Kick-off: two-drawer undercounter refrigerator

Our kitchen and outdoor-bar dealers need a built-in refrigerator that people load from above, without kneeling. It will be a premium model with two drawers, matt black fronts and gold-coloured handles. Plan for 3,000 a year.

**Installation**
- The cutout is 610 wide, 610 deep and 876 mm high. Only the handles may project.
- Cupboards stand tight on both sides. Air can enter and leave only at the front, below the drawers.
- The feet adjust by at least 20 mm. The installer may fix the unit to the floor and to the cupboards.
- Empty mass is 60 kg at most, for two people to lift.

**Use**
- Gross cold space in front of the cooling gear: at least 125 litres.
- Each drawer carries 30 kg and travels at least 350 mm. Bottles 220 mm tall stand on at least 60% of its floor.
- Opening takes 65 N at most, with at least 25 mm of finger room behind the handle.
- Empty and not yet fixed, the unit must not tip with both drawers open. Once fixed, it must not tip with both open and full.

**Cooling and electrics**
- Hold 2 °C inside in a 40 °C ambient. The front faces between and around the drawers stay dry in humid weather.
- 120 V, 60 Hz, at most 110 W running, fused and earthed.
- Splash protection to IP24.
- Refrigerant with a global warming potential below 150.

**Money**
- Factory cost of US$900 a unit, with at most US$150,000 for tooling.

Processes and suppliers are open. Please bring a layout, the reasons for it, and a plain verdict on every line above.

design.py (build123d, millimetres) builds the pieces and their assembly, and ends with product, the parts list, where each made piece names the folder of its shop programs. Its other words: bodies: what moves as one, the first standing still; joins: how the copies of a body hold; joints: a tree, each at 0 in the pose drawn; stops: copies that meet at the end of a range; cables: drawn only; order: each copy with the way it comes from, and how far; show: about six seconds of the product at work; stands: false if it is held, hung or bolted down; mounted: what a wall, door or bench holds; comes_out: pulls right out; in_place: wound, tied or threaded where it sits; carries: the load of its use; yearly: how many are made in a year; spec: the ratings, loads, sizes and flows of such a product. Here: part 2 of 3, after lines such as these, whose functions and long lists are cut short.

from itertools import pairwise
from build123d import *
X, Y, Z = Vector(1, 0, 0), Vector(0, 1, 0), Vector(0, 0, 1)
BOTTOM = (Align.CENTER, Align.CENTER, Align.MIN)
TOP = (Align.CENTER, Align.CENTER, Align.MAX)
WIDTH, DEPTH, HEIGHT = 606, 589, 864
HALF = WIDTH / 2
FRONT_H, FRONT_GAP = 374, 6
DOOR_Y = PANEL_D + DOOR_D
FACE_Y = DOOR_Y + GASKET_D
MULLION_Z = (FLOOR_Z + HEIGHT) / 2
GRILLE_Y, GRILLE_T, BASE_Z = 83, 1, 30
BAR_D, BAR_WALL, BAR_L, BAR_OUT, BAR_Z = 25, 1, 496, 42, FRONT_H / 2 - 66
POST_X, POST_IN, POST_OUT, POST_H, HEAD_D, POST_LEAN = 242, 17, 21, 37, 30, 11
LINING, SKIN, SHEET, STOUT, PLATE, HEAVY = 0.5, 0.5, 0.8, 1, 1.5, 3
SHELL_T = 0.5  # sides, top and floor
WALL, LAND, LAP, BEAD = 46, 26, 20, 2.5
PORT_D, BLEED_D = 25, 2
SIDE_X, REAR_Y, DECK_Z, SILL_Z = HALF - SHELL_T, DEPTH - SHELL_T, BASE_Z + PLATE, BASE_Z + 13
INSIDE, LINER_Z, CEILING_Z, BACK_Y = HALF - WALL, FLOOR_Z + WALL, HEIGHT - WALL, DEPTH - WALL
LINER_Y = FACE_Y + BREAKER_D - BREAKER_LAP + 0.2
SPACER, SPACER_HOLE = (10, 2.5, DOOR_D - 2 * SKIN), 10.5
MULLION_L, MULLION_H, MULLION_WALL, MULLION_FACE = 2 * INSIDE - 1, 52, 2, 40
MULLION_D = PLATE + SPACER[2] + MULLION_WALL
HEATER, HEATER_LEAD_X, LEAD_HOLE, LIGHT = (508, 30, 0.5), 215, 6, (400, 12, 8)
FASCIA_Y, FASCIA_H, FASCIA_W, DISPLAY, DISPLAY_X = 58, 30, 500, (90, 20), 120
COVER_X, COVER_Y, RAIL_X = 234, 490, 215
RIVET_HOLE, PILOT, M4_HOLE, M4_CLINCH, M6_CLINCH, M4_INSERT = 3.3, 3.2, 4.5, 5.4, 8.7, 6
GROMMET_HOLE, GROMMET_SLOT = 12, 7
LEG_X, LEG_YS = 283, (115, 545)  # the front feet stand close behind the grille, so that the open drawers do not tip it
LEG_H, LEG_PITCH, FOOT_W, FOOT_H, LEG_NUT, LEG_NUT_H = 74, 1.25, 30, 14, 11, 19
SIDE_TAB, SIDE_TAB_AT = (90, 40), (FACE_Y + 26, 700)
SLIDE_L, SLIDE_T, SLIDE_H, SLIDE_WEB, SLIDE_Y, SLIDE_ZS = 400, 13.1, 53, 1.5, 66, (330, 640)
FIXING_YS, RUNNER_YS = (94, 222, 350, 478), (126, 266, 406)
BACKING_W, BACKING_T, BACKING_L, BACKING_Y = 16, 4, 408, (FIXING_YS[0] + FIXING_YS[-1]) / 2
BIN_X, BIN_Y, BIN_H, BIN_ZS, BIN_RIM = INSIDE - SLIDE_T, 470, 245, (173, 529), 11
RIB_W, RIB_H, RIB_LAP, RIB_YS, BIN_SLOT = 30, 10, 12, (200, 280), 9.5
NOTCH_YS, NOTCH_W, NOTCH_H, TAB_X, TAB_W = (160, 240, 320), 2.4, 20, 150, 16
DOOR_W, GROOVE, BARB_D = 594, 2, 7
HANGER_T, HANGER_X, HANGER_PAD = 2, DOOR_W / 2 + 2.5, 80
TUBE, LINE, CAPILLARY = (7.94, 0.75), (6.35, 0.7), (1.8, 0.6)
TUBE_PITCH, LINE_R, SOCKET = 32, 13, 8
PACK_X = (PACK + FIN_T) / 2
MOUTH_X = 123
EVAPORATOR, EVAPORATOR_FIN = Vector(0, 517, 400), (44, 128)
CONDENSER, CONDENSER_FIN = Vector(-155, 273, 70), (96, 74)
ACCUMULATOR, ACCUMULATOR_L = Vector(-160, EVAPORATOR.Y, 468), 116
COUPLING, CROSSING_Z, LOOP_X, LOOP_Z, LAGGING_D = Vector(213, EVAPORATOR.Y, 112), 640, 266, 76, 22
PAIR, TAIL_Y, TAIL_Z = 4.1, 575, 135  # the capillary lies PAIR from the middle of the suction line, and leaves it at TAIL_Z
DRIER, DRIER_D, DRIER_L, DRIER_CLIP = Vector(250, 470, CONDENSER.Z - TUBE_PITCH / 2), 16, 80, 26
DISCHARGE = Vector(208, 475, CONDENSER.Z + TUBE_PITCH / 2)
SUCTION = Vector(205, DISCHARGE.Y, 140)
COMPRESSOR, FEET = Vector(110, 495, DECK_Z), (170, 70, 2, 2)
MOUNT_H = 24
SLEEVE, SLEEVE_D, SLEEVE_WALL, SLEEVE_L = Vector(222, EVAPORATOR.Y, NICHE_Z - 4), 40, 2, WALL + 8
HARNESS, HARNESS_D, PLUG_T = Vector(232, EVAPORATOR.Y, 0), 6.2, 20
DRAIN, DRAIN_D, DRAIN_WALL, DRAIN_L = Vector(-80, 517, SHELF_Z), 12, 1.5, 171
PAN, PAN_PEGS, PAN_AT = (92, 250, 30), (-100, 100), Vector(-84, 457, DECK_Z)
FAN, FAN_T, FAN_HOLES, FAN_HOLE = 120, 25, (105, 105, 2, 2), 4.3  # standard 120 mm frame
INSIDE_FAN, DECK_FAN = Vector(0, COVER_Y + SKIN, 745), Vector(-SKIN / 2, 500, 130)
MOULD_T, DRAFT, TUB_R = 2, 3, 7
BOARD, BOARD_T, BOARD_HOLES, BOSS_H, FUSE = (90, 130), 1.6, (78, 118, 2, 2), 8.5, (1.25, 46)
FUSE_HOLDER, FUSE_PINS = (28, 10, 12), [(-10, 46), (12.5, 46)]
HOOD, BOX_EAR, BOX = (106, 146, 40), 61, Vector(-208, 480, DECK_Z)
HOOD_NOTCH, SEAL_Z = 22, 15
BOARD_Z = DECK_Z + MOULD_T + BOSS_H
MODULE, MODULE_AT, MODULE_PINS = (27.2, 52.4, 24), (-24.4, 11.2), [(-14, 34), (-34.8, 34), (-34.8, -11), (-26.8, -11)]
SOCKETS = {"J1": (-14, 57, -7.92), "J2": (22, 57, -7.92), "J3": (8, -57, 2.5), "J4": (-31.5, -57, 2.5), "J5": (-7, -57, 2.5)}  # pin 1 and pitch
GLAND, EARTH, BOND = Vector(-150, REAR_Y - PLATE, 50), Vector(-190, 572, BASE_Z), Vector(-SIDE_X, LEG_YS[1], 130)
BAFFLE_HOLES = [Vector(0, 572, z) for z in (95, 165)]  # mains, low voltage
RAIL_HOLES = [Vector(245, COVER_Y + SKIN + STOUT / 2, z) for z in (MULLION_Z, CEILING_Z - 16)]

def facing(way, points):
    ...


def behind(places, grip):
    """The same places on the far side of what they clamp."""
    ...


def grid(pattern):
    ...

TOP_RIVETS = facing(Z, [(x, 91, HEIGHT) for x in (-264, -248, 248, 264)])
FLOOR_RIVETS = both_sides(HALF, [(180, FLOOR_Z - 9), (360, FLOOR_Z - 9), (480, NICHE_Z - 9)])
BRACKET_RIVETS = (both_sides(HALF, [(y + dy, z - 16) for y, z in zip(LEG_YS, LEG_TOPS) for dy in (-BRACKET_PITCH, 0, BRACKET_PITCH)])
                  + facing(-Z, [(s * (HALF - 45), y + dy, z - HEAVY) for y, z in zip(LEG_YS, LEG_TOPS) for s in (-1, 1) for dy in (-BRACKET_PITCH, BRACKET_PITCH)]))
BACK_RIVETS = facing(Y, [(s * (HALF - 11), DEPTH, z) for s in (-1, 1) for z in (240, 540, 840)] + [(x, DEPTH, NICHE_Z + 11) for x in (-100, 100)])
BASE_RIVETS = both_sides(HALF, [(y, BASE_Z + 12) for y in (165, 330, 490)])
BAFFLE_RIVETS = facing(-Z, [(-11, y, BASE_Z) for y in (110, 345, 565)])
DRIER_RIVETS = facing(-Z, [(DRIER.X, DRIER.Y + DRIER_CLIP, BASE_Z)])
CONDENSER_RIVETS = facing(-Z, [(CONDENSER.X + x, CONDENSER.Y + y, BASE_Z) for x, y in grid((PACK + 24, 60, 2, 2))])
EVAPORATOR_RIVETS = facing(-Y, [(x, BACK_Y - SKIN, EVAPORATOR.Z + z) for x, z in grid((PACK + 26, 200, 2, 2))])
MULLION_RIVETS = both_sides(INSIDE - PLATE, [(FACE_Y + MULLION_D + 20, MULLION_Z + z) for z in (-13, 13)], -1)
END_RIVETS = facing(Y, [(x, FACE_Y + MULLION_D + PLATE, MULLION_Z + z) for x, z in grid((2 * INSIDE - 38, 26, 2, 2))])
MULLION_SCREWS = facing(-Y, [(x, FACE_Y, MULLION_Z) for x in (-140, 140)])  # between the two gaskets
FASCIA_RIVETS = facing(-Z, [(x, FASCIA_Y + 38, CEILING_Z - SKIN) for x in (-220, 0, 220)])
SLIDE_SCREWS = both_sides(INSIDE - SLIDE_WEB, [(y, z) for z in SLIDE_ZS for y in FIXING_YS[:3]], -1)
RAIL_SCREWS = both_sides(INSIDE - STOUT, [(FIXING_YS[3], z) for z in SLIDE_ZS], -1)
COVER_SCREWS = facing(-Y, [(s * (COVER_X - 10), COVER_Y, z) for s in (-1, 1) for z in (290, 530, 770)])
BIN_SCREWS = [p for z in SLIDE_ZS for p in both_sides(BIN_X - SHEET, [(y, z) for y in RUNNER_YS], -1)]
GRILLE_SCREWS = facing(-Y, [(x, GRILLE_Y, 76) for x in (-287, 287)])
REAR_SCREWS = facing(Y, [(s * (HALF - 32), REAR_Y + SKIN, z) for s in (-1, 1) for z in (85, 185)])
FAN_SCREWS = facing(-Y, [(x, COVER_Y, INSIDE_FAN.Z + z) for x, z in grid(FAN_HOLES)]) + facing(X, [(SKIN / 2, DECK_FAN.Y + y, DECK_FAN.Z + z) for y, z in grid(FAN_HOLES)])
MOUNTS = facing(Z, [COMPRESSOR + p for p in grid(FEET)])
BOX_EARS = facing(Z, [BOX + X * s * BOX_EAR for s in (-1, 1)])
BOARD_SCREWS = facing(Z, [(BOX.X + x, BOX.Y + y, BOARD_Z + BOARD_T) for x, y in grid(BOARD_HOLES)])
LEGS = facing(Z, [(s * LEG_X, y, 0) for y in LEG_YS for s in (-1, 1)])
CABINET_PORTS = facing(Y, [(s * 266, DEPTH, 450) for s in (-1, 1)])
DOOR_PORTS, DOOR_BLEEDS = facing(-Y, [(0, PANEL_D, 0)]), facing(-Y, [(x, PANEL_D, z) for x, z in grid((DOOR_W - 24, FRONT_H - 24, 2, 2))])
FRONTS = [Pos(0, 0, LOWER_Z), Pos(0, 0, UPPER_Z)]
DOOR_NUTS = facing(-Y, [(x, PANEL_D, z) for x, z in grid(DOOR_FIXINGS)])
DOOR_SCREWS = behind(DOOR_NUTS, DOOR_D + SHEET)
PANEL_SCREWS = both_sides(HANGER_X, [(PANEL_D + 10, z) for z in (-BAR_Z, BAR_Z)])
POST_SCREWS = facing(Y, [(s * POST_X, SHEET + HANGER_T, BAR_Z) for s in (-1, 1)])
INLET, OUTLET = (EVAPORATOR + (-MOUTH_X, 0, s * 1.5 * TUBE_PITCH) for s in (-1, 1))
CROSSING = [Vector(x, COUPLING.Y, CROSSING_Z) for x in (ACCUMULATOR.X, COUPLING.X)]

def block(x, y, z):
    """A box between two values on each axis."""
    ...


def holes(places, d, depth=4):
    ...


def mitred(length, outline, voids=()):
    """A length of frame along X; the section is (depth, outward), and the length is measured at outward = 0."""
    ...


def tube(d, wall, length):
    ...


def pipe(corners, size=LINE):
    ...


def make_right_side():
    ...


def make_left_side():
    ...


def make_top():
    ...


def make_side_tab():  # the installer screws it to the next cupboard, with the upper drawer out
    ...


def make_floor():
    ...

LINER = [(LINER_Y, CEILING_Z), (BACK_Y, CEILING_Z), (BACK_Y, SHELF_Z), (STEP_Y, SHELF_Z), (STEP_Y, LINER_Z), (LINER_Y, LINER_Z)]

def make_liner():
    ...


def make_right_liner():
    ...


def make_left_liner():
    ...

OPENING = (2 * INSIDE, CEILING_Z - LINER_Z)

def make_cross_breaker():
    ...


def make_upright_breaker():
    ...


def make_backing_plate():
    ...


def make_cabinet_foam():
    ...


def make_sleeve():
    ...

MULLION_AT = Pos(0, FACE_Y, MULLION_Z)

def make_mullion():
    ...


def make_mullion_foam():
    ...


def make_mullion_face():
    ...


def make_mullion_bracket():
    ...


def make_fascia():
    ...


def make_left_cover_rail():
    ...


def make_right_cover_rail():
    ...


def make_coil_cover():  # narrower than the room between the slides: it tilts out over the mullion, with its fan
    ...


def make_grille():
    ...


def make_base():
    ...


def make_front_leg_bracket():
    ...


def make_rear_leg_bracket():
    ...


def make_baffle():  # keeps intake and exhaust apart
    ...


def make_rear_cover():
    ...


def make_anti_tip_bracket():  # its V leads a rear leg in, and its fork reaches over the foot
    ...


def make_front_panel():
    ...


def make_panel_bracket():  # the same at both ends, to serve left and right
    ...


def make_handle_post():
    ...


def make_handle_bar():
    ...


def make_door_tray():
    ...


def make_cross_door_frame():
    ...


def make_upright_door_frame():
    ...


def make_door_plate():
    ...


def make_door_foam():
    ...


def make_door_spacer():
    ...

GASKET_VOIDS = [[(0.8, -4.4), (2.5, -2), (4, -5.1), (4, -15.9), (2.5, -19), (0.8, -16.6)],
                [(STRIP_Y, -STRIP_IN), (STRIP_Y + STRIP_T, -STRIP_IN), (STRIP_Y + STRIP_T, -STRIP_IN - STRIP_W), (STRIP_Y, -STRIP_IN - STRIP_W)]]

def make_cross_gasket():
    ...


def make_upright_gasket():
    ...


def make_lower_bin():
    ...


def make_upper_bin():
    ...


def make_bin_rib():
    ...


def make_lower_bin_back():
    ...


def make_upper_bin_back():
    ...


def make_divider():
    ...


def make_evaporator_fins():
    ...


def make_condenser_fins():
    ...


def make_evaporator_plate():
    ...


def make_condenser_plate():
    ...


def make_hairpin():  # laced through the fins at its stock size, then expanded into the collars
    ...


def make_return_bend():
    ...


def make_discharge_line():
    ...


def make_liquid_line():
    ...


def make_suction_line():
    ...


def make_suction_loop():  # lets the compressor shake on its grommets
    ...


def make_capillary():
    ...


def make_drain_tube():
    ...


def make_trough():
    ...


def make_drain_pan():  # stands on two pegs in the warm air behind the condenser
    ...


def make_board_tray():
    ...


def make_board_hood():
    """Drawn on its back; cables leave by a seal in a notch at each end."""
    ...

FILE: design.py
def make_main_board():
    with BuildPart() as board:
        Box(*BOARD, BOARD_T, align=BOTTOM)
        holes(grid(BOARD_HOLES), 3.2)
        holes([FUSE], 2.7)
        holes(MODULE_PINS + FUSE_PINS, 1.5)
    return board.part

# Bought parts

def screw(d, length, head, high):
    with BuildPart() as part:
        Cylinder(head / 2, high, align=BOTTOM)
        fillet(part.edges().sort_by(Axis.Z)[-1], 0.7 * high)
        Cylinder(d / 2, length, align=TOP)
        with Locations((0, 0, high)):
            Box(0.55 * head, 0.12 * head, high, mode=Mode.SUBTRACT)
            Box(0.12 * head, 0.55 * head, high, mode=Mode.SUBTRACT)
    return part.part


def blind_rivet(grip):
    with BuildPart() as rivet:
        Cone(3.25, 1.6, 1, align=BOTTOM)
        Cylinder(1.6, grip, align=TOP)
        with Locations((0, 0, -grip)):
            Cone(1.6, 2.2, 3, align=TOP)
    return rivet.part


def nut(d, flats, high):
    with BuildPart() as part:
        with BuildSketch():
            RegularPolygon(flats / 2, 6, major_radius=False)
            Circle(d / 2, mode=Mode.SUBTRACT)
        extrude(amount=high)
    return part.part


def turned(*steps, bore=0):
    """A round part from (diameter, from, to) along Z."""
    with BuildPart() as part:
        for d, start, end in steps:
            with Locations((0, 0, start)):
                Cylinder(d / 2, end - start, align=BOTTOM)
        if bore:
            Hole(bore / 2)
    return part.part


def slide_members():
    """Cabinet, middle and drawer member; X stands out from the liner, and the tabs stop each stage at half the stroke."""
    h, stop = SLIDE_H / 2, SLIDE_L / 2 + 5
    fixings = facing(X, [(0, y - SLIDE_Y, 0) for y in FIXING_YS[:3]])
    with BuildPart() as outer:
        add(block((0, 9.5), (0, SLIDE_L), (-h, h)))
        add(block((SLIDE_WEB, 10), (0, SLIDE_L - 3), (3 - h, h - 3)), mode=Mode.SUBTRACT)
        add(block((0, 3.9), (0, 5), (-10, 10)))
        holes(fixings, M4_HOLE)
    with BuildPart() as middle:
        add(block((SLIDE_WEB + 0.05, 11), (0, SLIDE_L - 3), (3.05 - h, h - 3.05)))
        add(block((0, 4.2), (0, stop), (-12, 12)), mode=Mode.SUBTRACT)
        add(block((0, 4.2), (0, SLIDE_L), (-5, 5)), mode=Mode.SUBTRACT)
        add(block((5.4, 12), (0, SLIDE_L - 6), (-12, 12)), mode=Mode.SUBTRACT)
        add(block((5, 6.8), (0, 5), (-2.5, 2.5)))
        holes(fixings, 9, SLIDE_T)
    with BuildPart() as inner:
        add(block((5.45, SLIDE_T), (0, SLIDE_L - 6), (-11.95, 11.95)))
        add(block((5, 7), (0, stop), (-3, 3)), mode=Mode.SUBTRACT)
        holes(fixings, 9, SLIDE_T + 1)
        holes(facing(X, [(0, y - SLIDE_Y, 0) for y in RUNNER_YS]), 4, SLIDE_T + 1)
    return outer.part, middle.part, inner.part


def fan():
    with BuildPart() as part:
        Box(FAN, FAN, FAN_T, align=BOTTOM)
        Hole(FAN / 2 - 2)
        holes(grid(FAN_HOLES), FAN_HOLE, FAN_T)
        with Locations((0, 0, FAN_T / 2)):
            Cylinder(21, FAN_T - 2)
            with PolarLocations(39, 7):
                Box(40, 24, 1.5, rotation=(40, 0, 0))
    return part.part


def compressor():
    """Hermetic shell on a 170 x 70 foot plate, with its terminal cover, suction and discharge stubs, and the charging stub, pinched shut."""
    with BuildPart() as part:
        with BuildSketch(Plane.XY.offset(14)):
            SlotOverall(150, 124)
        extrude(amount=146)
        fillet(part.edges().group_by(Axis.Z)[-1], 50)
        fillet(part.edges().group_by(Axis.Z)[0], 20)
        with BuildSketch(Plane.XY.offset(13)):
            RectangleRounded(FEET[0] + 24, FEET[1] + 24, 12)
            with GridLocations(*FEET):
                Circle(8, mode=Mode.SUBTRACT)
        extrude(amount=3)
        add(block((-28, 28), (55, 84), (45, 95)))
        with Locations(facing(-X, [SUCTION - COMPRESSOR, DISCHARGE - COMPRESSOR])):
            add(tube(*TUBE, 45))
        with Locations(Plane((45, 40, 100), z_dir=Y)):
            Cylinder(LINE[0] / 2, 46, align=BOTTOM)
    return part.part


def drier():
    with BuildPart() as part:
        with BuildSketch(Plane.XZ):
            Polygon((3.22, 0), (4, 0), (4, 10), (DRIER_D / 2, 18), (DRIER_D / 2, DRIER_L - 20), (1.8, DRIER_L - 10), (1.8, DRIER_L), (0.95, DRIER_L), (0.95, DRIER_L - 12),
                    (3.22, DRIER_L - 20), align=None)
        revolve(axis=Axis.Z)
    return part.part


def drier_clip():
    drop = DRIER.Z - DECK_Z
    with BuildPart() as part:
        with BuildSketch(Plane.XZ):
            Rectangle(DRIER_D + 2 * SKIN, drop, align=(Align.CENTER, Align.MAX))
            Rectangle(DRIER_D, drop - SKIN, align=(Align.CENTER, Align.MAX), mode=Mode.SUBTRACT)
            Circle(DRIER_D / 2 + SKIN + 0.1)
            Circle(DRIER_D / 2, mode=Mode.SUBTRACT)
        extrude(amount=6, both=True)
        holes([(0, 0, -drop)], RIVET_HOLE)
    return part.part


def accumulator():
    """Its inlet stands up inside it, so that liquid gathers below and only vapour leaves."""
    top, mouth = ACCUMULATOR_L, OUTLET + X * SOCKET - ACCUMULATOR
    with BuildPart() as part:
        with BuildSketch(Plane.XZ):
            Polygon((3, 0), (4, 0), (4, 6), (12.5, 16), (12.5, top - 22), (4, top - 12), (4, top), (3.22, top), (3.22, top - 12.5),
                    (11.7, top - 22.5), (11.7, 16.5), (3, 6.5), align=None)
        revolve(axis=Axis.Z)
        add(pipe([mouth, (0, 0, mouth.Z), (0, 0, top - 36)]))
    return part.part


def lagging():
    return pipe([CROSSING[0] + X * LINE_R, CROSSING[1], (COUPLING.X, COUPLING.Y, SLEEVE.Z + SLEEVE_L)], (LAGGING_D, (LAGGING_D - LINE[0] - 0.05) / 2))


def sealant():
    """A bead along one side seam of the liner."""
    with BuildPart() as part:
        with BuildSketch(Plane.YZ):
            Polygon(*LINER[::-1], align=None)
            offset(amount=-BEAD, kind=Kind.INTERSECTION, mode=Mode.SUBTRACT)
        extrude(amount=BEAD / 2, both=True)
        split(bisect_by=Plane((0, LINER_Y + BEAD + 0.1, 0), z_dir=Y))
    return part.part


def hood_seal():
    """Slit, and held in the notch of the hood by its two flanges."""
    y = HOOD[1] / 2
    with BuildPart() as part:
        add(block((-16, 16), (y - 5, y + 1), (MOULD_T, MOULD_T + HOOD_NOTCH + 3)))
        add([make_board_tray(), HOOD_AT * make_board_hood()], mode=Mode.SUBTRACT)
        holes(facing(Y, [(0, y, SEAL_Z)]), HARNESS_D, 6)
    return part.part


def heater():
    with BuildPart() as part:
        Box(*HEATER, align=BOTTOM)
        holes([(p.position.X, 0) for p in MULLION_SCREWS], SPACER[0] + 3)
    return part.part


def light():
    """Its lens looks forward and down, into the open drawer."""
    length, depth, height = LIGHT
    with BuildPart() as part:
        with BuildSketch(Plane.YZ):
            Polygon((0, 0), (0, -2), (depth - 3, -height), (depth, -height), (depth, 0), align=None)
        extrude(amount=length / 2, both=True)
    return part.part

def putty():
    """Shuts the sleeve round the suction line, the capillary and the leads."""
    with BuildPart() as part:
        Cylinder(SLEEVE_D / 2 - SLEEVE_WALL - 0.03, PLUG_T, align=BOTTOM)
        for at, d in (COUPLING, LINE[0]), (COUPLING + X * PAIR, CAPILLARY[0]), (HARNESS, HARNESS_D):
            holes([(at.X - SLEEVE.X, at.Y - SLEEVE.Y)], 0.97 * d, PLUG_T)
    return part.part


def cable_clip():
    with BuildPart() as part:
        Box(16, 16, 11, align=BOTTOM)
        holes(facing(X, [(0, 0, 6)]), 6, 8)
    return part.part


def leg():
    with BuildPart() as part:
        add(nut(8, FOOT_W, FOOT_H))
        Cylinder(4, LEG_H, align=BOTTOM)
    return part.part


def box(*size):
    with BuildPart() as part:
        Box(*size, align=BOTTOM)
    return part.part


def power_supply():
    with BuildPart() as part:
        with Locations(MODULE_AT):
            Box(*MODULE, align=BOTTOM)
        with Locations(MODULE_PINS):
            Cylinder(0.52, 3.5, align=TOP)
    return part.part


def fuse():
    """In its covered holder, which a peg steadies in the board."""
    with BuildPart() as part:
        with Locations(FUSE):
            Box(*FUSE_HOLDER, align=BOTTOM)
            Cylinder(1.25, 3, align=TOP)
        with Locations(FUSE_PINS):
            Cylinder(0.52, 3.5, align=TOP)
    return part.part


def display():
    with BuildPart() as part:
        Box(DISPLAY[0] + 8, DISPLAY[1] + 6, 2, align=BOTTOM)
        Box(DISPLAY[0] - 1, DISPLAY[1] - 1, 20, align=TOP)
    return part.part


def plug():
    """NEMA 5-15P."""
    with BuildPart() as part:
        Box(32, 20, 26, align=BOTTOM)
        for y in (-6.35, 6.35):
            add(block((-32, -16), (y - 0.75, y + 0.75), (14, 20.3)))
        with Locations(Plane((-16, 0, 5.3), z_dir=-X)):
            Cylinder(2.4, 20, align=BOTTOM)
    return part.part


def frame(width, height, y, z):
    """The places of the two cross and the two upright lengths of a mitred frame."""
    sides = [Location((0, y, z), (0, turn, 0)) * Pos(0, 0, size / 2) for turn, size in ((0, height), (180, height), (90, width), (270, width))]
    return sides[:2], sides[2:]


def left_and_right(y):
    """The places of a piece that is drawn on the right, symmetric about y."""
    return [Location((0, 2 * y, 0), (0, 0, 180)), Location()]


def on_fronts(places):
    return [front * place for front in FRONTS for place in places]


BREAKERS = frame(*OPENING, FACE_Y, MULLION_Z)
GASKETS = [on_fronts(places) for places in frame(DOOR_W, FRONT_H, DOOR_Y, 0)]
SLIDES = [Location((s * INSIDE, SLIDE_Y, z), (0, 90 + s * 90, 0)) for z in SLIDE_ZS for s in (-1, 1)]
HAIRPINS = [Location(EVAPORATOR + (-MOUTH_X, 0, s * TUBE_PITCH), (0, 0, 180)) for s in (-1, 1)] + [Pos(CONDENSER + (MOUTH_X, s * TUBE_PITCH, 0)) for s in (-1, 0, 1)]
RETURNS = [Pos(EVAPORATOR - X * (MOUTH_X - SOCKET))] + [Location(CONDENSER + (MOUTH_X - SOCKET, s * TUBE_PITCH / 2, -s * TUBE_PITCH / 2), (90, 180, 0)) for s in (-1, 1)]
SHELL_RIVETS = FLOOR_RIVETS + TOP_RIVETS + BACK_RIVETS
DECK_RIVETS = CONDENSER_RIVETS + BAFFLE_RIVETS + DRIER_RIVETS
LINER_RIVETS = EVAPORATOR_RIVETS + FASCIA_RIVETS
SHORT_SCREWS = RAIL_SCREWS + SLIDE_SCREWS + BIN_SCREWS
SHEET_SCREWS = REAR_SCREWS + COVER_SCREWS
HOOD_AT = Location(Z * (MOULD_T + HOOD[2]), (180, 0, 0))
WASHERS = [Pos(0, 0, 2 * MOULD_T) * p for p in BOX_EARS]
REEDS = [Vector(180, COVER_Y + SKIN, z + 150) for z in BIN_ZS]
MAGNET_ASIDE = 12  # a reed does not feel a pole that faces its middle
AIR_SENSOR, COIL_SENSOR = Vector(INSIDE, 420, MULLION_Z - 18), EVAPORATOR + X * (PACK_X + SKIN)
CLIPS = [Plane((INSIDE, 300, MULLION_Z), Y, -X), Plane((240, 300, CEILING_Z), Y, -Z)]
LIGHTS = [Vector(0, FASCIA_Y + 1, z) for z in (MULLION_Z - MULLION_H / 2, CEILING_Z - FASCIA_H)]
DISPLAY_AT = Vector(DISPLAY_X, FASCIA_Y, CEILING_Z - FASCIA_H / 2)
# The cord's earth lies lowest, under a nut of its own; above it lie the leads to the compressor and the shell
EARTH_RINGS = [Pos(EARTH + Z * (PLATE + z)) for z in (0, 4, 4.8)] + facing(X, [BOND + X * HEAVY])
PLUG = Vector(-200, DEPTH + 10, 0)

if __name__ == "__main__":
    outer, middle, inner = slide_members()
    post, bracket, hairpin, return_bend, fan_unit = make_handle_post(), make_panel_bracket(), make_hairpin(), make_return_bend(), fan()

    def at(places, part):
        return [place * part for place in places]

    assembly = Compound(children=[
        Location() * make_left_side(),  # Left side-1
        Location() * make_right_side(),  # Right side-1
        *at([Pos(s * (HALF + SHEET / 2), *SIDE_TAB_AT) for s in (-1, 1)], make_side_tab()),  # Side tab
        Location() * make_top(),  # Top-1
        Location() * make_floor(),  # Floor-1
        Location() * make_liner(),  # Liner-1
        Location() * make_left_liner(),  # Left liner-1
        Location() * make_right_liner(),  # Right liner-1
        *at([Pos(s * (INSIDE - BEAD / 2), 0) for s in (-1, 1)], sealant()),  # Liner sealant
        Location() * make_cabinet_foam(),  # Cabinet foam-1
        *at(CABINET_PORTS + on_fronts(DOOR_PORTS), turned((PORT_D + 5, 0, 1), (PORT_D, -SKIN, 0), (PORT_D + 1.5, -2, -SKIN))),  # Port plug
        *at(BREAKERS[0], make_cross_breaker()),  # Cross breaker
        *at(BREAKERS[1], make_upright_breaker()),  # Upright breaker
        *at([p * Pos(-LINING - BACKING_T / 2, BACKING_Y - SLIDE_Y) for p in SLIDES], make_backing_plate()),  # Backing plate
        Pos(SLEEVE) * make_sleeve(),  # Sleeve-1
        Pos(SLEEVE + Z * (SLEEVE_L - PLUG_T)) * putty(),  # Sleeve plug-1
        MULLION_AT * make_mullion(),  # Mullion-1
        MULLION_AT * Pos(0, PLATE + MULLION_WALL) * make_mullion_foam(),  # Mullion foam-1
        MULLION_AT * make_mullion_face(),  # Mullion face-1
        *at([MULLION_AT * Rot(0, turn, 0) for turn in (180, 0)], make_mullion_bracket()),  # Mullion bracket
        Location((0, FACE_Y + PLATE, MULLION_Z), (-90, 0, 0)) * heater(),  # Mullion heater-1
        *at(behind(MULLION_SCREWS, PLATE), make_door_spacer()),  # Mullion spacer
        *at(MULLION_SCREWS, screw(4, 40, 7.6, 2.2)),  # Mullion screw
        *at(behind(MULLION_SCREWS, MULLION_D), nut(4, 7, 5)),  # Mullion nut
        Location() * make_fascia(),  # Fascia-1
        Location(DISPLAY_AT, (90, 0, 0)) * display(),  # Display-1
        *at(map(Pos, LIGHTS), light()),  # LED strip
        Location() * make_left_cover_rail(),  # Left cover rail-1
        Location() * make_right_cover_rail(),  # Right cover rail-1
        Location() * make_coil_cover(),  # Coil cover-1
        *at([Location(p, (-90, 0, 0)) for p in REEDS], box(28, 12, 6)),  # Reed switch
        *at([Location(Plane(AIR_SENSOR, Y, -X)), Location(Plane(COIL_SENSOR, Y, X))], box(24, 8, 6)),  # Thermistor
        *at(map(Location, CLIPS), cable_clip()),  # Cable clip
        *at([Location(INSIDE_FAN, (-90, 0, 0)), Location(DECK_FAN, (0, -90, 0))], fan_unit),  # Fan
        Location() * make_grille(),  # Grille-1
        Location() * make_base(),  # Base-1
        Location() * make_baffle(),  # Baffle-1
        Location() * make_rear_cover(),  # Rear cover-1
        *at(left_and_right(LEG_YS[0]), make_front_leg_bracket()),  # Front leg bracket
        *at(left_and_right(LEG_YS[1]), make_rear_leg_bracket()),  # Rear leg bracket
        *at(LEGS, leg()),  # Leg
        *at([p * Pos(0, 0, BASE_Z) for p in LEGS], turned((15, -1, 0), (LEG_NUT, 0, LEG_NUT_H), (14, PLATE + HEAVY, PLATE + HEAVY + 2), bore=8)),  # Leg nut
        *at(behind(BOX_EARS, PLATE) + behind(GRILLE_SCREWS, GRILLE_T + PLATE), turned((M4_CLINCH, -0.9, 0), (7.9, 0, 2), bore=4)),  # Base nut
        *at(behind(MOUNTS, PLATE), turned((M6_CLINCH, -0.9, 0), (11, 0, 4), bore=6)),  # Compressor nut
        *at([Pos(p.position) for p in LEGS[2:]], make_anti_tip_bracket()),  # Anti-tip bracket
        Pos(EVAPORATOR) * make_evaporator_fins(),  # Evaporator fins-1
        *at([Location(EVAPORATOR, (0, turn, 0)) for turn in (180, 0)], make_evaporator_plate()),  # Evaporator plate
        Pos(CONDENSER) * make_condenser_fins(),  # Condenser fins-1
        *at([Location(CONDENSER, (0, 0, turn)) for turn in (180, 0)], make_condenser_plate()),  # Condenser plate
        *at(HAIRPINS, hairpin),  # Hairpin
        *at(RETURNS, return_bend),  # Return bend
        Location() * make_discharge_line(),  # Discharge line-1
        Location() * make_liquid_line(),  # Liquid line-1
        Location() * make_suction_line(),  # Suction line-1
        Location() * make_suction_loop(),  # Suction loop-1
        Pos(COUPLING) * turned((10, -12, 12), bore=LINE[0]),  # Coupling-1
        Pos(ACCUMULATOR) * accumulator(),  # Accumulator-1
        Location() * lagging(),  # Lagging-1
        Location() * make_capillary(),  # Capillary-1
        Location(INLET, (0, -90, 0)) * turned((LINE[0], -SOCKET, 10), bore=1.9),  # Reducer-1
        Location(DRIER, (-90, 0, 0)) * drier(),  # Drier-1
        Pos(DRIER + Y * DRIER_CLIP) * drier_clip(),  # Drier clip-1
        Pos(COMPRESSOR) * compressor(),  # Compressor-1
        *at(MOUNTS, turned((22, 0, 13), (16, 13, 16), (20, 16, MOUNT_H - 1), bore=9)),  # Compressor grommet
        *at(MOUNTS, turned((9, 0, MOUNT_H), (18, MOUNT_H - 1, MOUNT_H), bore=6.4)),  # Grommet sleeve
        *at([Pos(0, 0, MOUNT_H) * p for p in MOUNTS], screw(6, 30, 10.5, 3.3)),  # Compressor screw
        Pos(DRAIN - Z * DRAIN_L) * make_drain_tube(),  # Drain tube-1
        Pos(DRAIN) * make_trough(),  # Trough-1
        Pos(PAN_AT) * make_drain_pan(),  # Drain pan-1
        Pos(BOX) * make_board_tray(),  # Board tray-1
        Pos(BOX.X, BOX.Y, BOARD_Z) * make_main_board(),  # Main board-1
        Pos(BOX.X, BOX.Y, BOARD_Z + BOARD_T) * power_supply(),  # Power supply-1
        Pos(BOX.X, BOX.Y, BOARD_Z + BOARD_T) * fuse(),  # Fuse-1
        Pos(BOX) * HOOD_AT * make_board_hood(),  # Board hood-1
        *at([Location(BOX, (0, 0, turn)) for turn in (180, 0)], hood_seal()),  # Hood seal
        Location(GLAND, (90, 0, 0)) * turned((16, -8, 0), (21.2, 0, 3.5), (15.2, 3.5, 25), (21.2, 5.5, 20), bore=10),  # Cord gland-1
        Location(GLAND + Y * PLATE, (-90, 0, 0)) * turned((22, 0, 5), bore=16),  # Gland nut-1
        *at([Pos(EARTH), *facing(X, [BOND])], turned((4, 0, 12))),  # Earth stud
        *at(EARTH_RINGS, turned((8, 0, 0.8), bore=4.3)),  # Earth terminal
        *at([EARTH_RINGS[n] * Pos(0, 0, 0.8) for n in (0, 2, 3)], nut(4, 7, 3.2)),  # Earth nut
        *at(facing(X, BAFFLE_HOLES) + facing(Y, RAIL_HOLES), turned((15, -2, -STOUT / 2), (GROMMET_HOLE, -1, 1), (15, STOUT / 2, 2), bore=9)),  # Wire grommet
        Pos(PLUG) * plug(),  # Plug-1
        *at(SLIDES, outer),  # Slide channel
        *at(SLIDES, middle),  # Slide rail
        *at(SLIDES, inner),  # Slide runner
        Location() * make_lower_bin(),  # Lower bin-1
        Location() * make_lower_bin_back(),  # Lower bin back-1
        Location() * make_upper_bin(),  # Upper bin-1
        Location() * make_upper_bin_back(),  # Upper bin back-1
        *at([Pos(0, NOTCH_YS[1], z + SHEET) for z in BIN_ZS], make_divider()),  # Divider
        *at([Pos(0, y, z) for y, z in zip(RIB_YS, BIN_ZS)], make_bin_rib()),  # Bin rib
        *at([Location((p.X - MAGNET_ASIDE, BIN_Y, p.Z), (-90, 0, 0)) for p in REEDS], turned((15, 0, 5))),  # Switch magnet
        *at(FRONTS, make_door_tray()),  # Door tray
        *at(GASKETS[0], make_cross_door_frame()),  # Cross door frame
        *at(GASKETS[1], make_upright_door_frame()),  # Upright door frame
        *at(FRONTS, make_door_plate()),  # Door plate
        *at(FRONTS, make_door_foam()),  # Door foam
        *at(on_fronts(behind(DOOR_NUTS, SKIN)), make_door_spacer()),  # Door spacer
        *at(GASKETS[0], make_cross_gasket()),  # Cross gasket
        *at(GASKETS[1], make_upright_gasket()),  # Upright gasket
        *at(GASKETS[0], mitred(DOOR_W - 1, GASKET_VOIDS[1])),  # Cross magnet
        *at(GASKETS[1], mitred(FRONT_H - 1, GASKET_VOIDS[1])),  # Upright magnet
        *at(FRONTS, make_front_panel()),  # Front panel
        *at(on_fronts([Rot(0, 180, 0), Rot(0, 0, 0)]), bracket),  # Panel bracket
        *at(on_fronts([Location((s * POST_X, 0, BAR_Z), (90, 0, 90 - s * 90)) for s in (-1, 1)]), post),  # Handle post
        *at(on_fronts([Location((-BAR_L / 2, -BAR_OUT, BAR_Z), (0, 90, 0))]), make_handle_bar()),  # Handle bar
        *at(on_fronts(POST_SCREWS), screw(5, 12, 9.5, 2.75)),  # Post screw
        *at(on_fronts(DOOR_SCREWS), screw(4, 35, 7.6, 2.2)),  # Door screw
        *at(on_fronts(DOOR_NUTS), nut(4, 7, 5)),  # Door nut
        *at(on_fronts(behind(PANEL_SCREWS, HANGER_T + 0.5)), turned((8, -0.5, 0), (M4_INSERT, 0, 12), (8, SKIN, 2), bore=4)),  # Panel nut
        *at(on_fronts(PANEL_SCREWS), screw(4, 12, 7.6, 2.2)),  # Panel screw
        *at(FAN_SCREWS, screw(4, 35, 7.6, 2.2)),  # Fan screw
        *at(behind(FAN_SCREWS, SKIN + FAN_T), nut(4, 7, 5)),  # Fan nut
        *at(SHORT_SCREWS, screw(4, 6, 7.6, 2.2)),  # Slide screw

        *at(WASHERS, turned((9, 0, 0.5), bore=4.3)),  # Wave washer
        *at([Pos(0, 0, 0.5) * p for p in WASHERS] + GRILLE_SCREWS, screw(4, 10, 8, 3.1)),  # Base screw
        *at(SHEET_SCREWS, screw(4.2, 9.5, 8, 3.4)),  # Sheet screw

        *at(BOARD_SCREWS, screw(2.9, 9.5, 5.5, 2.4)),  # Board screw
        *at(SHELL_RIVETS, blind_rivet(2 * SHELL_T)),  # Shell rivet
        *at(DECK_RIVETS, blind_rivet(SKIN + PLATE)),  # Base rivet
        *at(BASE_RIVETS, blind_rivet(SHELL_T + PLATE)),  # Side rivet
        *at(BRACKET_RIVETS, blind_rivet(SHELL_T + HEAVY)),  # Bracket rivet
        *at(END_RIVETS, blind_rivet(MULLION_WALL + PLATE)),  # End rivet
        *at(MULLION_RIVETS, blind_rivet(LINING + PLATE)),  # Mullion rivet
        *at(LINER_RIVETS, blind_rivet(SKIN + LINING)),  # Liner rivet
    ])


def made(material, finish, *names, **more):
    return {name: {"folder": name.lower().replace(" ", "_").replace("-", "_"), "material": material, "finish": finish, **more} for name in names}


def bought(name, material, finish, grams, **more):
    return {"bought": name, "material": material, "finish": finish, "grams": grams, **more}


def thread(male, d, pitch, start, end):
    return {"male": male, "d": d, "pitch": pitch, "from": start, "to": end}


def copies(name, first, last):
    return [f"{name}-{n}" for n in range(first, last + 1)]


def per_drawer(level, name, count=1):
    return copies(name, level * count + 1, (level + 1) * count)


def put(names, way=Z, travel=50):
    return {"put": [names] if isinstance(names, str) else names, "from": way, "travel": travel}


def drive(name, places, every, travel=35):
    """Steps that put some copies of a fastener, one step for each way that they point."""
    ways = {}
    for p in places:
        ways.setdefault(tuple(map(round, p.z_axis.direction)), []).append(f"{name}-{every.index(p) + 1}")
    return [put(names, way, travel) for way, names in ways.items()]


def group(name, way, travel, *steps):
    return [{"group": name, "steps": list(steps)}, put("@" + name, way, travel)]


LEVELS = ("Lower", "Upper")
RAILS = [f"{level} {side} rail" for level in ("lower", "upper") for side in ("left", "right")]
DRAWER_PIECES = {"Slide runner": 2, "Divider": 1, "Switch magnet": 1, "Door tray": 1, "Door plate": 1, "Door foam": 1, "Door spacer": 4, "Cross gasket": 2,
                 "Upright gasket": 2, "Cross magnet": 2, "Upright magnet": 2, "Front panel": 1, "Panel bracket": 2, "Handle post": 2, "Handle bar": 1,
                 "Post screw": 2, "Door screw": 4, "Door nut": 4, "Panel screw": 4, "Panel nut": 4, "Bin rib": 1, "Cross door frame": 2, "Upright door frame": 2}
STAINLESS, FERRITIC, GALVANISED, STRUCTURAL = "stainless steel 304", "stainless steel 430", "galvanised steel DX51D", "structural steel S355"
SLIDE_UNIT = "soft-close full-extension ball-bearing drawer slide 53 x 400, 68 kg a pair"


def drawer_copies(n):
    return ([f"{LEVELS[n]} bin-1", f"{LEVELS[n]} bin back-1"] + [c for name, count in DRAWER_PIECES.items() for c in per_drawer(n, name, count)]
            + copies("Slide screw", 17 + 6 * n, 22 + 6 * n) + [f"Port plug-{n + 3}"])


def drawer_joins(n):
    k, bin_, back = n + 1, f"{LEVELS[n]} bin-1", f"{LEVELS[n]} bin back-1"
    cross, upright = per_drawer(n, "Cross gasket", 2), per_drawer(n, "Upright gasket", 2)
    frames = [c.replace("gasket", "door frame") for c in cross + upright]
    return ([[back, bin_, "weld"], [f"Bin rib-{k}", bin_, "weld"], [f"Divider-{k}", bin_, "rests"], [f"Switch magnet-{k}", back, "glue"]]  # spot welds
            + [[f"Door foam-{k}", c, "glue"] for c in [f"Door tray-{k}", f"Door plate-{k}"] + frames + per_drawer(n, "Door spacer", 4)]
            + [[c, f"Door plate-{k}", "glue"] for c in frames] + [[f"Port plug-{n + 3}", f"Door tray-{k}", "snap"]]
            + [[a, b, "weld"] for a in cross for b in upright]  # hot-plate welds
            + [[a, b, "snap"] for a, b in zip(cross + upright, frames)]
            + [[c.replace("gasket", "magnet"), c, "press"] for c in cross + upright]  # slid in, and shut in by the welded corners
            + [[c, f"Door tray-{k}", "crimp"] for c in per_drawer(n, "Panel nut", 4)]
            + [[c, f"Front panel-{k}", "glue"] for c in per_drawer(n, "Panel bracket", 2)]  # structural tape
            + [[c, f"Handle bar-{k}", "glue"] for c in per_drawer(n, "Handle post", 2)])


def drawer_joints(n):
    """The middle rails run half the stroke, and the drawer the other half on them."""
    left, right = RAILS[2 * n:2 * n + 2]
    return [{"name": name, "type": "slide", "on": on, "moves": name, "at": [0, SLIDE_Y, SLIDE_ZS[n]], "axis": -Y, "range": [0, SLIDE_L / 2],
             "after": dict.fromkeys(first, SLIDE_L / 2)}
            for name, on, first in ((left, "cabinet", []), (right, "cabinet", [left]), (f"{LEVELS[n].lower()} drawer", left, [left, right]))]


def drawer_order(n):
    k, name = n + 1, LEVELS[n]
    cross, upright, posts = (per_drawer(n, piece, 2) for piece in ("Cross gasket", "Upright gasket", "Handle post"))
    nuts, screws = per_drawer(n, "Panel nut", 4), per_drawer(n, "Panel screw", 4)
    lengths = [step for c, axis in zip(cross + upright, (X, X, Z, Z)) for step in group(c + " with magnet", Y, 30, put(c), put(c.replace("gasket", "magnet"), axis, WIDTH))]
    return [
        *group(name + " bin", -Y, DEPTH, put(f"{name} bin-1"), put(f"Bin rib-{k}", -Z), put(per_drawer(n, "Door screw", 4), Y, BIN_Y), put(f"{name} bin back-1", Y, 150), put(f"Switch magnet-{k}", Y), put(f"Divider-{k}", Z, BIN_H + 10)),
        *[{"put": side["put"], "path": [Vector(side["from"]) * 20, Z * (BIN_ZS[n] + BIN_H + 6 - SLIDE_ZS[n]), -Y * DEPTH]} for side in drive("Slide screw", BIN_SCREWS[6 * n:6 * k], SHORT_SCREWS)],
        *group(name + " door", -Y, 60, put(f"Door tray-{k}"), put(nuts[:2], -X), put(nuts[2:], X), put(per_drawer(n, "Door spacer", 4), Y),
               put(per_drawer(n, "Cross door frame", 2), Y), put(per_drawer(n, "Upright door frame", 2), Y), put(f"Door plate-{k}", Y),
               {"put": [f"Door foam-{k}"], "in_place": "poured"}, put(f"Port plug-{n + 3}", -Y), *group(name + " gasket", Y, 30, *lengths)),
        put(per_drawer(n, "Door nut", 4), -Y),
        *group(name + " front", -Y, 60, put(f"Front panel-{k}"), put(per_drawer(n, "Panel bracket", 2), Y),
               *group(name + " handle", -Y, 30, put(f"Handle bar-{k}"), put(posts[0], -X), put(posts[1], X)), put(per_drawer(n, "Post screw", 2), Y)),
        put(screws[:2], -X), put(screws[2:], X)]


def cable(d, colour, *corners):
    """A lead from end to end, through the middle of each leg between its corners."""
    legs = [(Vector(a), Vector(b)) for a, b in pairwise(corners)]
    through = [((a + b) / 2, b - a) for a, b in legs]
    through[0], through[-1] = (legs[0][0], through[0][1]), (legs[-1][1], through[-1][1])
    return {"d": d, "finish": f"{colour} plastic", "through": [["cabinet", point, way.normalized()] for point, way in through]}


def pin(socket, n):
    """The way from a pin of the board out through the nearer seal of the hood."""
    x, y, pitch = SOCKETS[socket]
    pad = Vector(BOX.X + x + n * pitch, BOX.Y + y, BOARD_Z + BOARD_T)
    notch = BOX + (0, HOOD[1] / 2 * y / abs(y), SEAL_Z)
    return [pad, pad + Z * 18, *across(notch, Y * (5 * y / abs(y)))]


def across(hole, way):
    return [hole - way, hole + way]


def up_duct(z):
    return Vector(RAIL_HOLES[0].X, 530, z)


def leads(socket, first, route, end, way, spread, colours=("red", "black")):
    """The leads of one part: they arrive at its face along way, side by side."""
    ends = [Vector(end) + spread * (n - (len(colours) - 1) / 2) for n in range(len(colours))]
    return [cable(1.2, colour, *pin(socket, first + n), *route, ends[n] - way * 8, ends[n]) for n, colour in enumerate(colours)]


# Wiring; the leads are one sleeved harness with plugs at the board, laid into slit grommets
# Each fan, lamp, sensor and the heater has a plug of its own on its leads
OVER_HOOD = [BOX + (0, -92, 60), BOX + (60, 70, 120)]
TO_BAFFLE = across(BAFFLE_HOLES[0], X * 16)
RISER = [*OVER_HOOD, *across(BAFFLE_HOLES[1], X * 16), BAFFLE_HOLES[1] + X * HARNESS.X, HARNESS + Z * 180, HARNESS + Z * 275, up_duct(290), up_duct(305)]
TO_MULLION = [*RISER, up_duct(MULLION_Z), *across(RAIL_HOLES[0], -Y * 15), (251, 455, MULLION_Z), (251, 140, MULLION_Z), (251, 125, MULLION_Z)]
TO_FASCIA = [*RISER, up_duct(RAIL_HOLES[1].Z - 15), up_duct(RAIL_HOLES[1].Z), *across(RAIL_HOLES[1], -Y * 15), (240, 455, CEILING_Z - 6), (240, 160, CEILING_Z - 6), (240, 155, CEILING_Z - 6)]
TERMINALS = COMPRESSOR + (-28, 72, 70)
CORD = [PLUG + (16, 0, 13), PLUG + (45, 0, 13), GLAND + Y * 26, GLAND - Y * 32]
EARTH_TAGS = [p.position + tag for p, tag in zip(EARTH_RINGS, [(4, 0, 0.4), (4, 0, 0.4), (-4, 0, 0.4), (0.4, 4, 0)])]
LIGHT_ENDS = [p + (LIGHT[0] / 2, LIGHT[1] - 4, -LIGHT[2] / 2) for p in LIGHTS]
CABLES = [
    cable(8, "black", *CORD[:3], GLAND - Y * 10, GLAND - Y * 25),  # the sheath round the three cores; the cord is 1.8 m long
    *[cable(2.5, colour, *CORD, *pin("J1", n)[::-1]) for n, colour in enumerate(("black", "white"))],
    cable(2.5, "green", *CORD, CORD[-1] + (-18, 2, -6), EARTH_TAGS[0] + (12, 0, 4), EARTH_TAGS[0]),
    cable(2.5, "green", EARTH_TAGS[1], EARTH_TAGS[1] + (14, 0, 46), *TO_BAFFLE, TERMINALS - (20, 0, 12), TERMINALS - Z * 12),
    cable(2.5, "green", EARTH_TAGS[2], EARTH_TAGS[2] + (-30, 4, 20), EARTH_TAGS[3] + (12, 26, 0), EARTH_TAGS[3]),
    *[cable(2.5, colour, *pin("J2", n), (BOX.X + 20, 566, 85), *TO_BAFFLE, TERMINALS + (-20, 0, 12 * n), TERMINALS + Z * 12 * n) for n, colour in enumerate(("black", "white"))],
    *leads("J3", 0, OVER_HOOD, DECK_FAN + (-FAN_T / 2, FAN / 2, -30), -Y, X * 3),
    *leads("J3", 2, [*RISER, up_duct(INSIDE_FAN.Z)], INSIDE_FAN + (FAN / 2, FAN_T / 2, 0), -X, Y * 3),
    *leads("J3", 4, [*TO_MULLION, LIGHT_ENDS[0] + (35, 45, 0)], LIGHT_ENDS[0], -X, Y * 3),
    *leads("J3", 6, [*TO_FASCIA, LIGHT_ENDS[1] + (35, 70, 0)], LIGHT_ENDS[1], -X, Y * 3),
    *leads("J3", 8, [*TO_MULLION, (HEATER_LEAD_X, 115, MULLION_Z)], (HEATER_LEAD_X, FACE_Y + PLATE + HEATER[2], MULLION_Z), -Y, Z * 2.5),
    *leads("J4", 0, TO_MULLION[:-2], AIR_SENSOR + (-3, 12, 0), -Y, Z * 3, ("white", "grey")),
    *[lead for n, end in enumerate([COIL_SENSOR + X * 6, *(p + (14, 3, 0) for p in REEDS)], 1)
      for lead in leads("J4", 2 * n, [*RISER, up_duct(end.Z - 10), up_duct(end.Z), (240, COVER_Y + 8, end.Z), (end.X + 25, COVER_Y + 8, end.Z)], end, -X, Z * 3, ("white", "grey"))],
    *leads("J5", 0, [*TO_FASCIA, (DISPLAY_AT.X, 150, DISPLAY_AT.Z)], DISPLAY_AT + Y * 20, -Y, X * 2.5, ("red", "black", "blue", "yellow")),
]

product = {
    "name": "Two-drawer undercounter refrigerator",
    "yearly": 3000,
    "pieces": {
        **made(FERRITIC, "stainless steel", "Left side", "Right side", "Side tab", "Top", "Floor", "Mullion face", "Door tray"),
        **made(STAINLESS, "stainless steel", "Liner", "Left liner", "Right liner", "Fascia", "Coil cover", "Door plate", "Lower bin", "Upper bin",
               "Lower bin back", "Upper bin back", "Bin rib", "Divider", "Mullion bracket", "Left cover rail", "Right cover rail"),
        **made(GALVANISED, "#222222 matt paint", "Front panel"),
        **made(GALVANISED, "#161616 matt paint", "Grille", "Base", "Baffle"),
        **made(GALVANISED, "zinc steel", "Rear cover", "Panel bracket"),
        **made(STRUCTURAL, "#161616 matt paint", "Front leg bracket"),
        **made(STRUCTURAL, "zinc steel", "Rear leg bracket", "Anti-tip bracket"),
        **made("mild steel S235", "zinc steel", "Backing plate"),
        **made("zinc", "gold", "Handle post"),
        **made(STAINLESS, "gold", "Handle bar"),
        **made("foam", "#e6d9a8 plastic", "Cabinet foam", "Door foam", "Mullion foam"),
        **made("PVC", "black plastic", "Cross breaker", "Upright breaker", "Mullion", "Cross door frame", "Upright door frame", "Sleeve", "Door spacer"),
        **made("PVC", "black plastic", "Mullion spacer", folder="door_spacer"),
        **made("copolyester", "black plastic", "Drain tube"),
        **made("TPE", "black rubber", "Cross gasket", "Upright gasket"),
        **made("aluminium 3003-H14", "aluminium", "Evaporator fins", "Condenser fins"),
        **made("aluminium 5052-H32", "aluminium", "Evaporator plate", "Condenser plate"),
        **made("copper", "copper", "Return bend", "Discharge line", "Liquid line", "Suction line", "Suction loop"),
        **made("copper", "copper", "Hairpin", set=True),
        **made("copper", "copper", "Capillary", flexible=True),  # its tail goes through the sleeve straight, and is bent to the drier by hand
        **made("ABS", "white plastic", "Trough"),
        **made("PP", "black plastic", "Drain pan"),
        **made("ABS V0", "dark grey plastic", "Board tray", "Board hood"),
        **made("FR4", "green", "Main board"),
        "Compressor": bought("hermetic compressor R600a 120 V 75 W with start relay, capacitor and overload protector", "steel", "black paint", 6200),
        "Power supply": bought("encapsulated AC-DC power supply module, 120 V to 12 V 20 W", "PBT-GF30 V0", "black plastic", 59),
        "Fuse": bought("slow-blow ceramic fuse 5 x 20, 5 A 250 V, in a covered board holder", "PBT-GF30 V0", "black plastic", 6),
        "Compressor grommet": bought("compressor mounting grommet 22 x 23", "rubber EPDM", "black rubber", 8),
        "Grommet sleeve": bought("flanged grommet sleeve 9 x 24", "steel", "zinc steel", 7),
        "Drier": bought("copper filter drier 10 g, 1/4 inch to capillary", "copper", "copper", 35),
        "Drier clip": bought("stand-off tube clip 16", STAINLESS, "stainless steel", 6),
        "Accumulator": bought("copper suction accumulator 25 x 116, 1/4 inch ends", "copper", "copper", 70),
        "Coupling": bought("brass press coupling 1/4 inch for refrigerant lines", "brass", "brass", 9),
        "Lagging": bought("self-adhesive closed-cell insulating tape", "foam", "black rubber", 20),
        "Liner sealant": bought("food-grade silicone sealant", "silicone", "grey rubber", 10),
        "Port plug": bought("rubber blanking grommet 25", "rubber EPDM", "black rubber", 2),
        "Hood seal": bought("slit slide-in cable grommet 22 x 22", "rubber EPDM", "black rubber", 4),
        "Reducer": bought("copper capillary reducer 1/4 inch", "copper", "copper", 4),
        "Fan": bought("axial fan 120 x 25, 12 V 1.8 W, brushless", "PBT-GF30", "black plastic", 130),
        "Mullion heater": bought("self-adhesive foil heater 12 V 3 W, self-limiting PTC", "aluminium", "aluminium", 15),
        "Display": bought("touch display module 5 V 0.2 W, three digits and four keys", "PC", "black plastic", 35),
        "LED strip": bought("sealed angled LED strip light 400 mm, 12 V 1.8 W, cool white", "PC", "white plastic", 25),
        "Reed switch": bought("self-adhesive reed switch 0.5 A", "ABS", "white plastic", 4),
        "Thermistor": bought("NTC 10k temperature sensor in a self-adhesive holder", "ABS", "white plastic", 3),
        "Plug": bought("NEMA 5-15P moulded plug 125 V 15 A", "PVC", "black plastic", 40),
        "Wire grommet": bought("slit rubber cable grommet 12 x 9", "rubber EPDM", "black rubber", 1),
        "Cable clip": bought("self-adhesive cable clip for 6 mm", "PA6", "white plastic", 1),
        "Sleeve plug": bought("butyl rubber sealing putty", "rubber", "grey rubber", 28),
        "Cord gland": {"bought": "GLAND M16"},
        "Gland nut": bought("gland lock nut M16 x 1.5", "PA6", "black plastic", 2, threads=[thread(False, 16, 1.5, (0, 0, 0), (0, 0, 5))]),
        "Earth stud": {"bought": "STUD M4x12", "material": "stainless steel", "finish": "stainless steel"},  # precipitation hardened, to clinch into S355
        "Earth terminal": bought("toothed ring terminal M4", "brass", "tin", 0.3),
        "Leg": bought("levelling foot M8 x 60, hexagon nylon foot 30", "steel", "white plastic", 45, threads=[thread(True, 8, LEG_PITCH, (0, 0, FOOT_H), (0, 0, LEG_H))]),
        "Leg nut": bought("knurled blind rivet nut M8", "steel", "zinc steel", 5, set=True, threads=[thread(False, 8, LEG_PITCH, (0, 0, -1), (0, 0, LEG_NUT_H))]),
        "Panel nut": bought("knurled blind rivet nut M4, small head", STAINLESS, "stainless steel", 1.5, set=True, threads=[thread(False, 4, 0.7, (0, 0, -0.5), (0, 0, 12))]),
        "Base nut": {"bought": "CLINCH M4"},
        "Compressor nut": {"bought": "CLINCH M6"},
        "Wave washer": {"bought": "DIN137 M4"},
        "Slide channel": bought(SLIDE_UNIT, "stainless steel", "stainless steel", 320),
        "Slide rail": bought(SLIDE_UNIT, "stainless steel", "stainless steel", 260),
        "Slide runner": bought(SLIDE_UNIT, "stainless steel", "stainless steel", 170,
                               threads=[thread(False, 4, 0.7, (SLIDE_T, y - SLIDE_Y, 0), (7, y - SLIDE_Y, 0)) for y in RUNNER_YS]),
        "Switch magnet": {"bought": "MAGNET 15x5"},
        "Cross magnet": bought("flexible magnet strip 9 x 3 x 581, mitred", "ferrite", "dark grey plastic", 57),
        "Upright magnet": bought("flexible magnet strip 9 x 3 x 361, mitred", "ferrite", "dark grey plastic", 35),
        # The compressor, post, panel and slide screws go in with thread lock
        **{name: {"bought": size, "material": STAINLESS, "finish": "stainless steel"} for name, size in (
            ("Compressor screw", "ISO7380 M6x30"), ("Post screw", "ISO7380 M5x12"), ("Door screw", "ISO7380 M4x35"), ("Door nut", "ISO10511 M4"), ("Slide screw", "ISO7380 M4x6"),
            ("Panel screw", "ISO7380 M4x12"), ("Fan screw", "ISO7380 M4x35"), ("Fan nut", "ISO10511 M4"),
            ("Mullion screw", "ISO7380 M4x40"), ("Mullion nut", "ISO10511 M4"), ("Earth nut", "ISO4032 M4"),
            ("Base screw", "ISO7045 M4x10"), ("Sheet screw", "TAPPING 4.2x9.5"), ("Board screw", "TAPPING 2.9x9.5"))},
        **{name: bought("blind rivet 3.2 x 6", STAINLESS, "stainless steel", 0.5, set=True) for name in ("Shell rivet", "Base rivet", "Side rivet", "Liner rivet", "Mullion rivet")},
        **{name: bought("blind rivet 3.2 x 8", STAINLESS, "stainless steel", 0.6, set=True) for name in ("Bracket rivet", "End rivet")},
    },
    "bodies": {
        "cabinet": ["Base-1"],
        **{name: [f"Slide rail-{n}"] for n, name in enumerate(RAILS, 1)},
        **{f"{name.lower()} drawer": drawer_copies(n) for n, name in enumerate(LEVELS)},
        **{f"leg {n}": [f"Leg-{n}"] for n in range(1, 5)},
    },
    "joins": [
        *[[c, "Liner-1", "weld"] for c in ("Left liner-1", "Right liner-1")], ["Side tab-1", "Left side-1", "weld"], ["Side tab-2", "Right side-1", "weld"],  # spot welds
        *[[f"Liner sealant-{n}", c, "glue"] for n, side in enumerate(("Left liner-1", "Right liner-1"), 1) for c in (side, "Liner-1")],
        *[[c, "Top-1", "snap"] for c in copies("Port plug", 1, 2)],
        # The foam bonds by itself, and sealant fills the seams of the front face flush under the gaskets
        *[[c, "Cabinet foam-1", "glue"] for c in ["Left side-1", "Right side-1", "Top-1", "Floor-1", "Liner-1", "Left liner-1", "Right liner-1", "Sleeve-1", "Drain tube-1",
                                                  *copies("Cross breaker", 1, 2), *copies("Upright breaker", 1, 2), *copies("Backing plate", 1, 4)]],
        *[[c, "Liner-1", "glue"] for c in copies("Cross breaker", 1, 2)],
        ["Upright breaker-1", "Right liner-1", "glue"], ["Upright breaker-2", "Left liner-1", "glue"],
        *[[f"Backing plate-{n}", "Left liner-1" if n % 2 else "Right liner-1", "glue"] for n in range(1, 5)],
        ["Power supply-1", "Main board-1", "solder"], ["Fuse-1", "Main board-1", "solder"], ["Sleeve plug-1", "Sleeve-1", "glue"], ["Trough-1", "Drain tube-1", "glue"], ["Trough-1", "Liner-1", "glue"],
        ["Mullion heater-1", "Mullion face-1", "glue"], *[[c, "Mullion-1", "glue"] for c in ("Mullion foam-1", "LED strip-1")],
        ["LED strip-2", "Fascia-1", "glue"], ["Display-1", "Fascia-1", "glue"], ["Thermistor-2", "Evaporator plate-2", "glue"],
        *[[c, "Coil cover-1", "glue"] for c in copies("Reed switch", 1, 2)],
        ["Thermistor-1", "Right liner-1", "glue"], ["Cable clip-1", "Right liner-1", "glue"], ["Cable clip-2", "Liner-1", "glue"],
        *[[c, "Base-1", "press"] for c in copies("Base nut", 1, 4) + copies("Compressor nut", 1, 4) + ["Earth stud-1"]],
        ["Earth stud-2", "Rear leg bracket-1", "press"], ["Drain pan-1", "Base-1", "rests"], ["Drier clip-1", "Drier-1", "clamp"],
        *[[c, "Board hood-1", "snap"] for c in copies("Hood seal", 1, 2)],
        *[[c, "Base-1", "crimp"] for c in copies("Leg nut", 1, 4)],
        *[[f"Wire grommet-{n}", "Baffle-1" if n < 3 else "Right cover rail-1", "snap"] for n in range(1, 5)],
        *[[f"Hairpin-{n}", f"{coil} {piece}", "crimp"] for coil, ns in (("Evaporator", (1, 2)), ("Condenser", (3, 4, 5))) for n in ns
          for piece in ("fins-1", "plate-1", "plate-2")],
        *[[a, b, "solder"] for a, b in pairwise([  # in the order of the flow; the joints are brazed by torch
            "Suction loop-1", "Compressor-1", "Discharge line-1", "Hairpin-5", "Return bend-3", "Hairpin-4", "Return bend-2", "Hairpin-3", "Liquid line-1", "Drier-1",
            "Capillary-1", "Reducer-1", "Hairpin-1", "Return bend-1", "Hairpin-2", "Accumulator-1", "Suction line-1"])],
        *[[c, "Coupling-1", "crimp"] for c in ("Suction line-1", "Suction loop-1")],  # no flame is needed under the sleeve
        ["Capillary-1", "Suction line-1", "solder"], ["Lagging-1", "Suction line-1", "glue"],  # the heat exchanger
        *drawer_joins(0), *drawer_joins(1),
    ],
    "joints": [*drawer_joints(0), *drawer_joints(1),
               *[{"name": f"leg {n}", "type": "screw", "on": "cabinet", "moves": f"leg {n}", "at": place.position, "axis": -Z, "pitch": LEG_PITCH,
                  "range": [0, 360 * (LEG_H - BASE_Z + 2) / LEG_PITCH], "comes_out": True} for n, place in enumerate(LEGS, 1)]],  # the first 25 mm level the cabinet
    "stops": [{"joint": name, "at": end, "between": [f"Slide rail-{n}", f"Slide {member}-{n}"]} for end in (0, SLIDE_L / 2)
              for name, member, n in [*((name, "channel", n) for n, name in enumerate(RAILS, 1)), ("lower drawer", "runner", 1), ("upper drawer", "runner", 3)]],
    "cables": CABLES,
    "order": [
        put("Condenser fins-1"), put("Condenser plate-1", -X), put("Condenser plate-2", X), put(copies("Hairpin", 3, 5), -X, 1000), put(copies("Return bend", 2, 3), X),
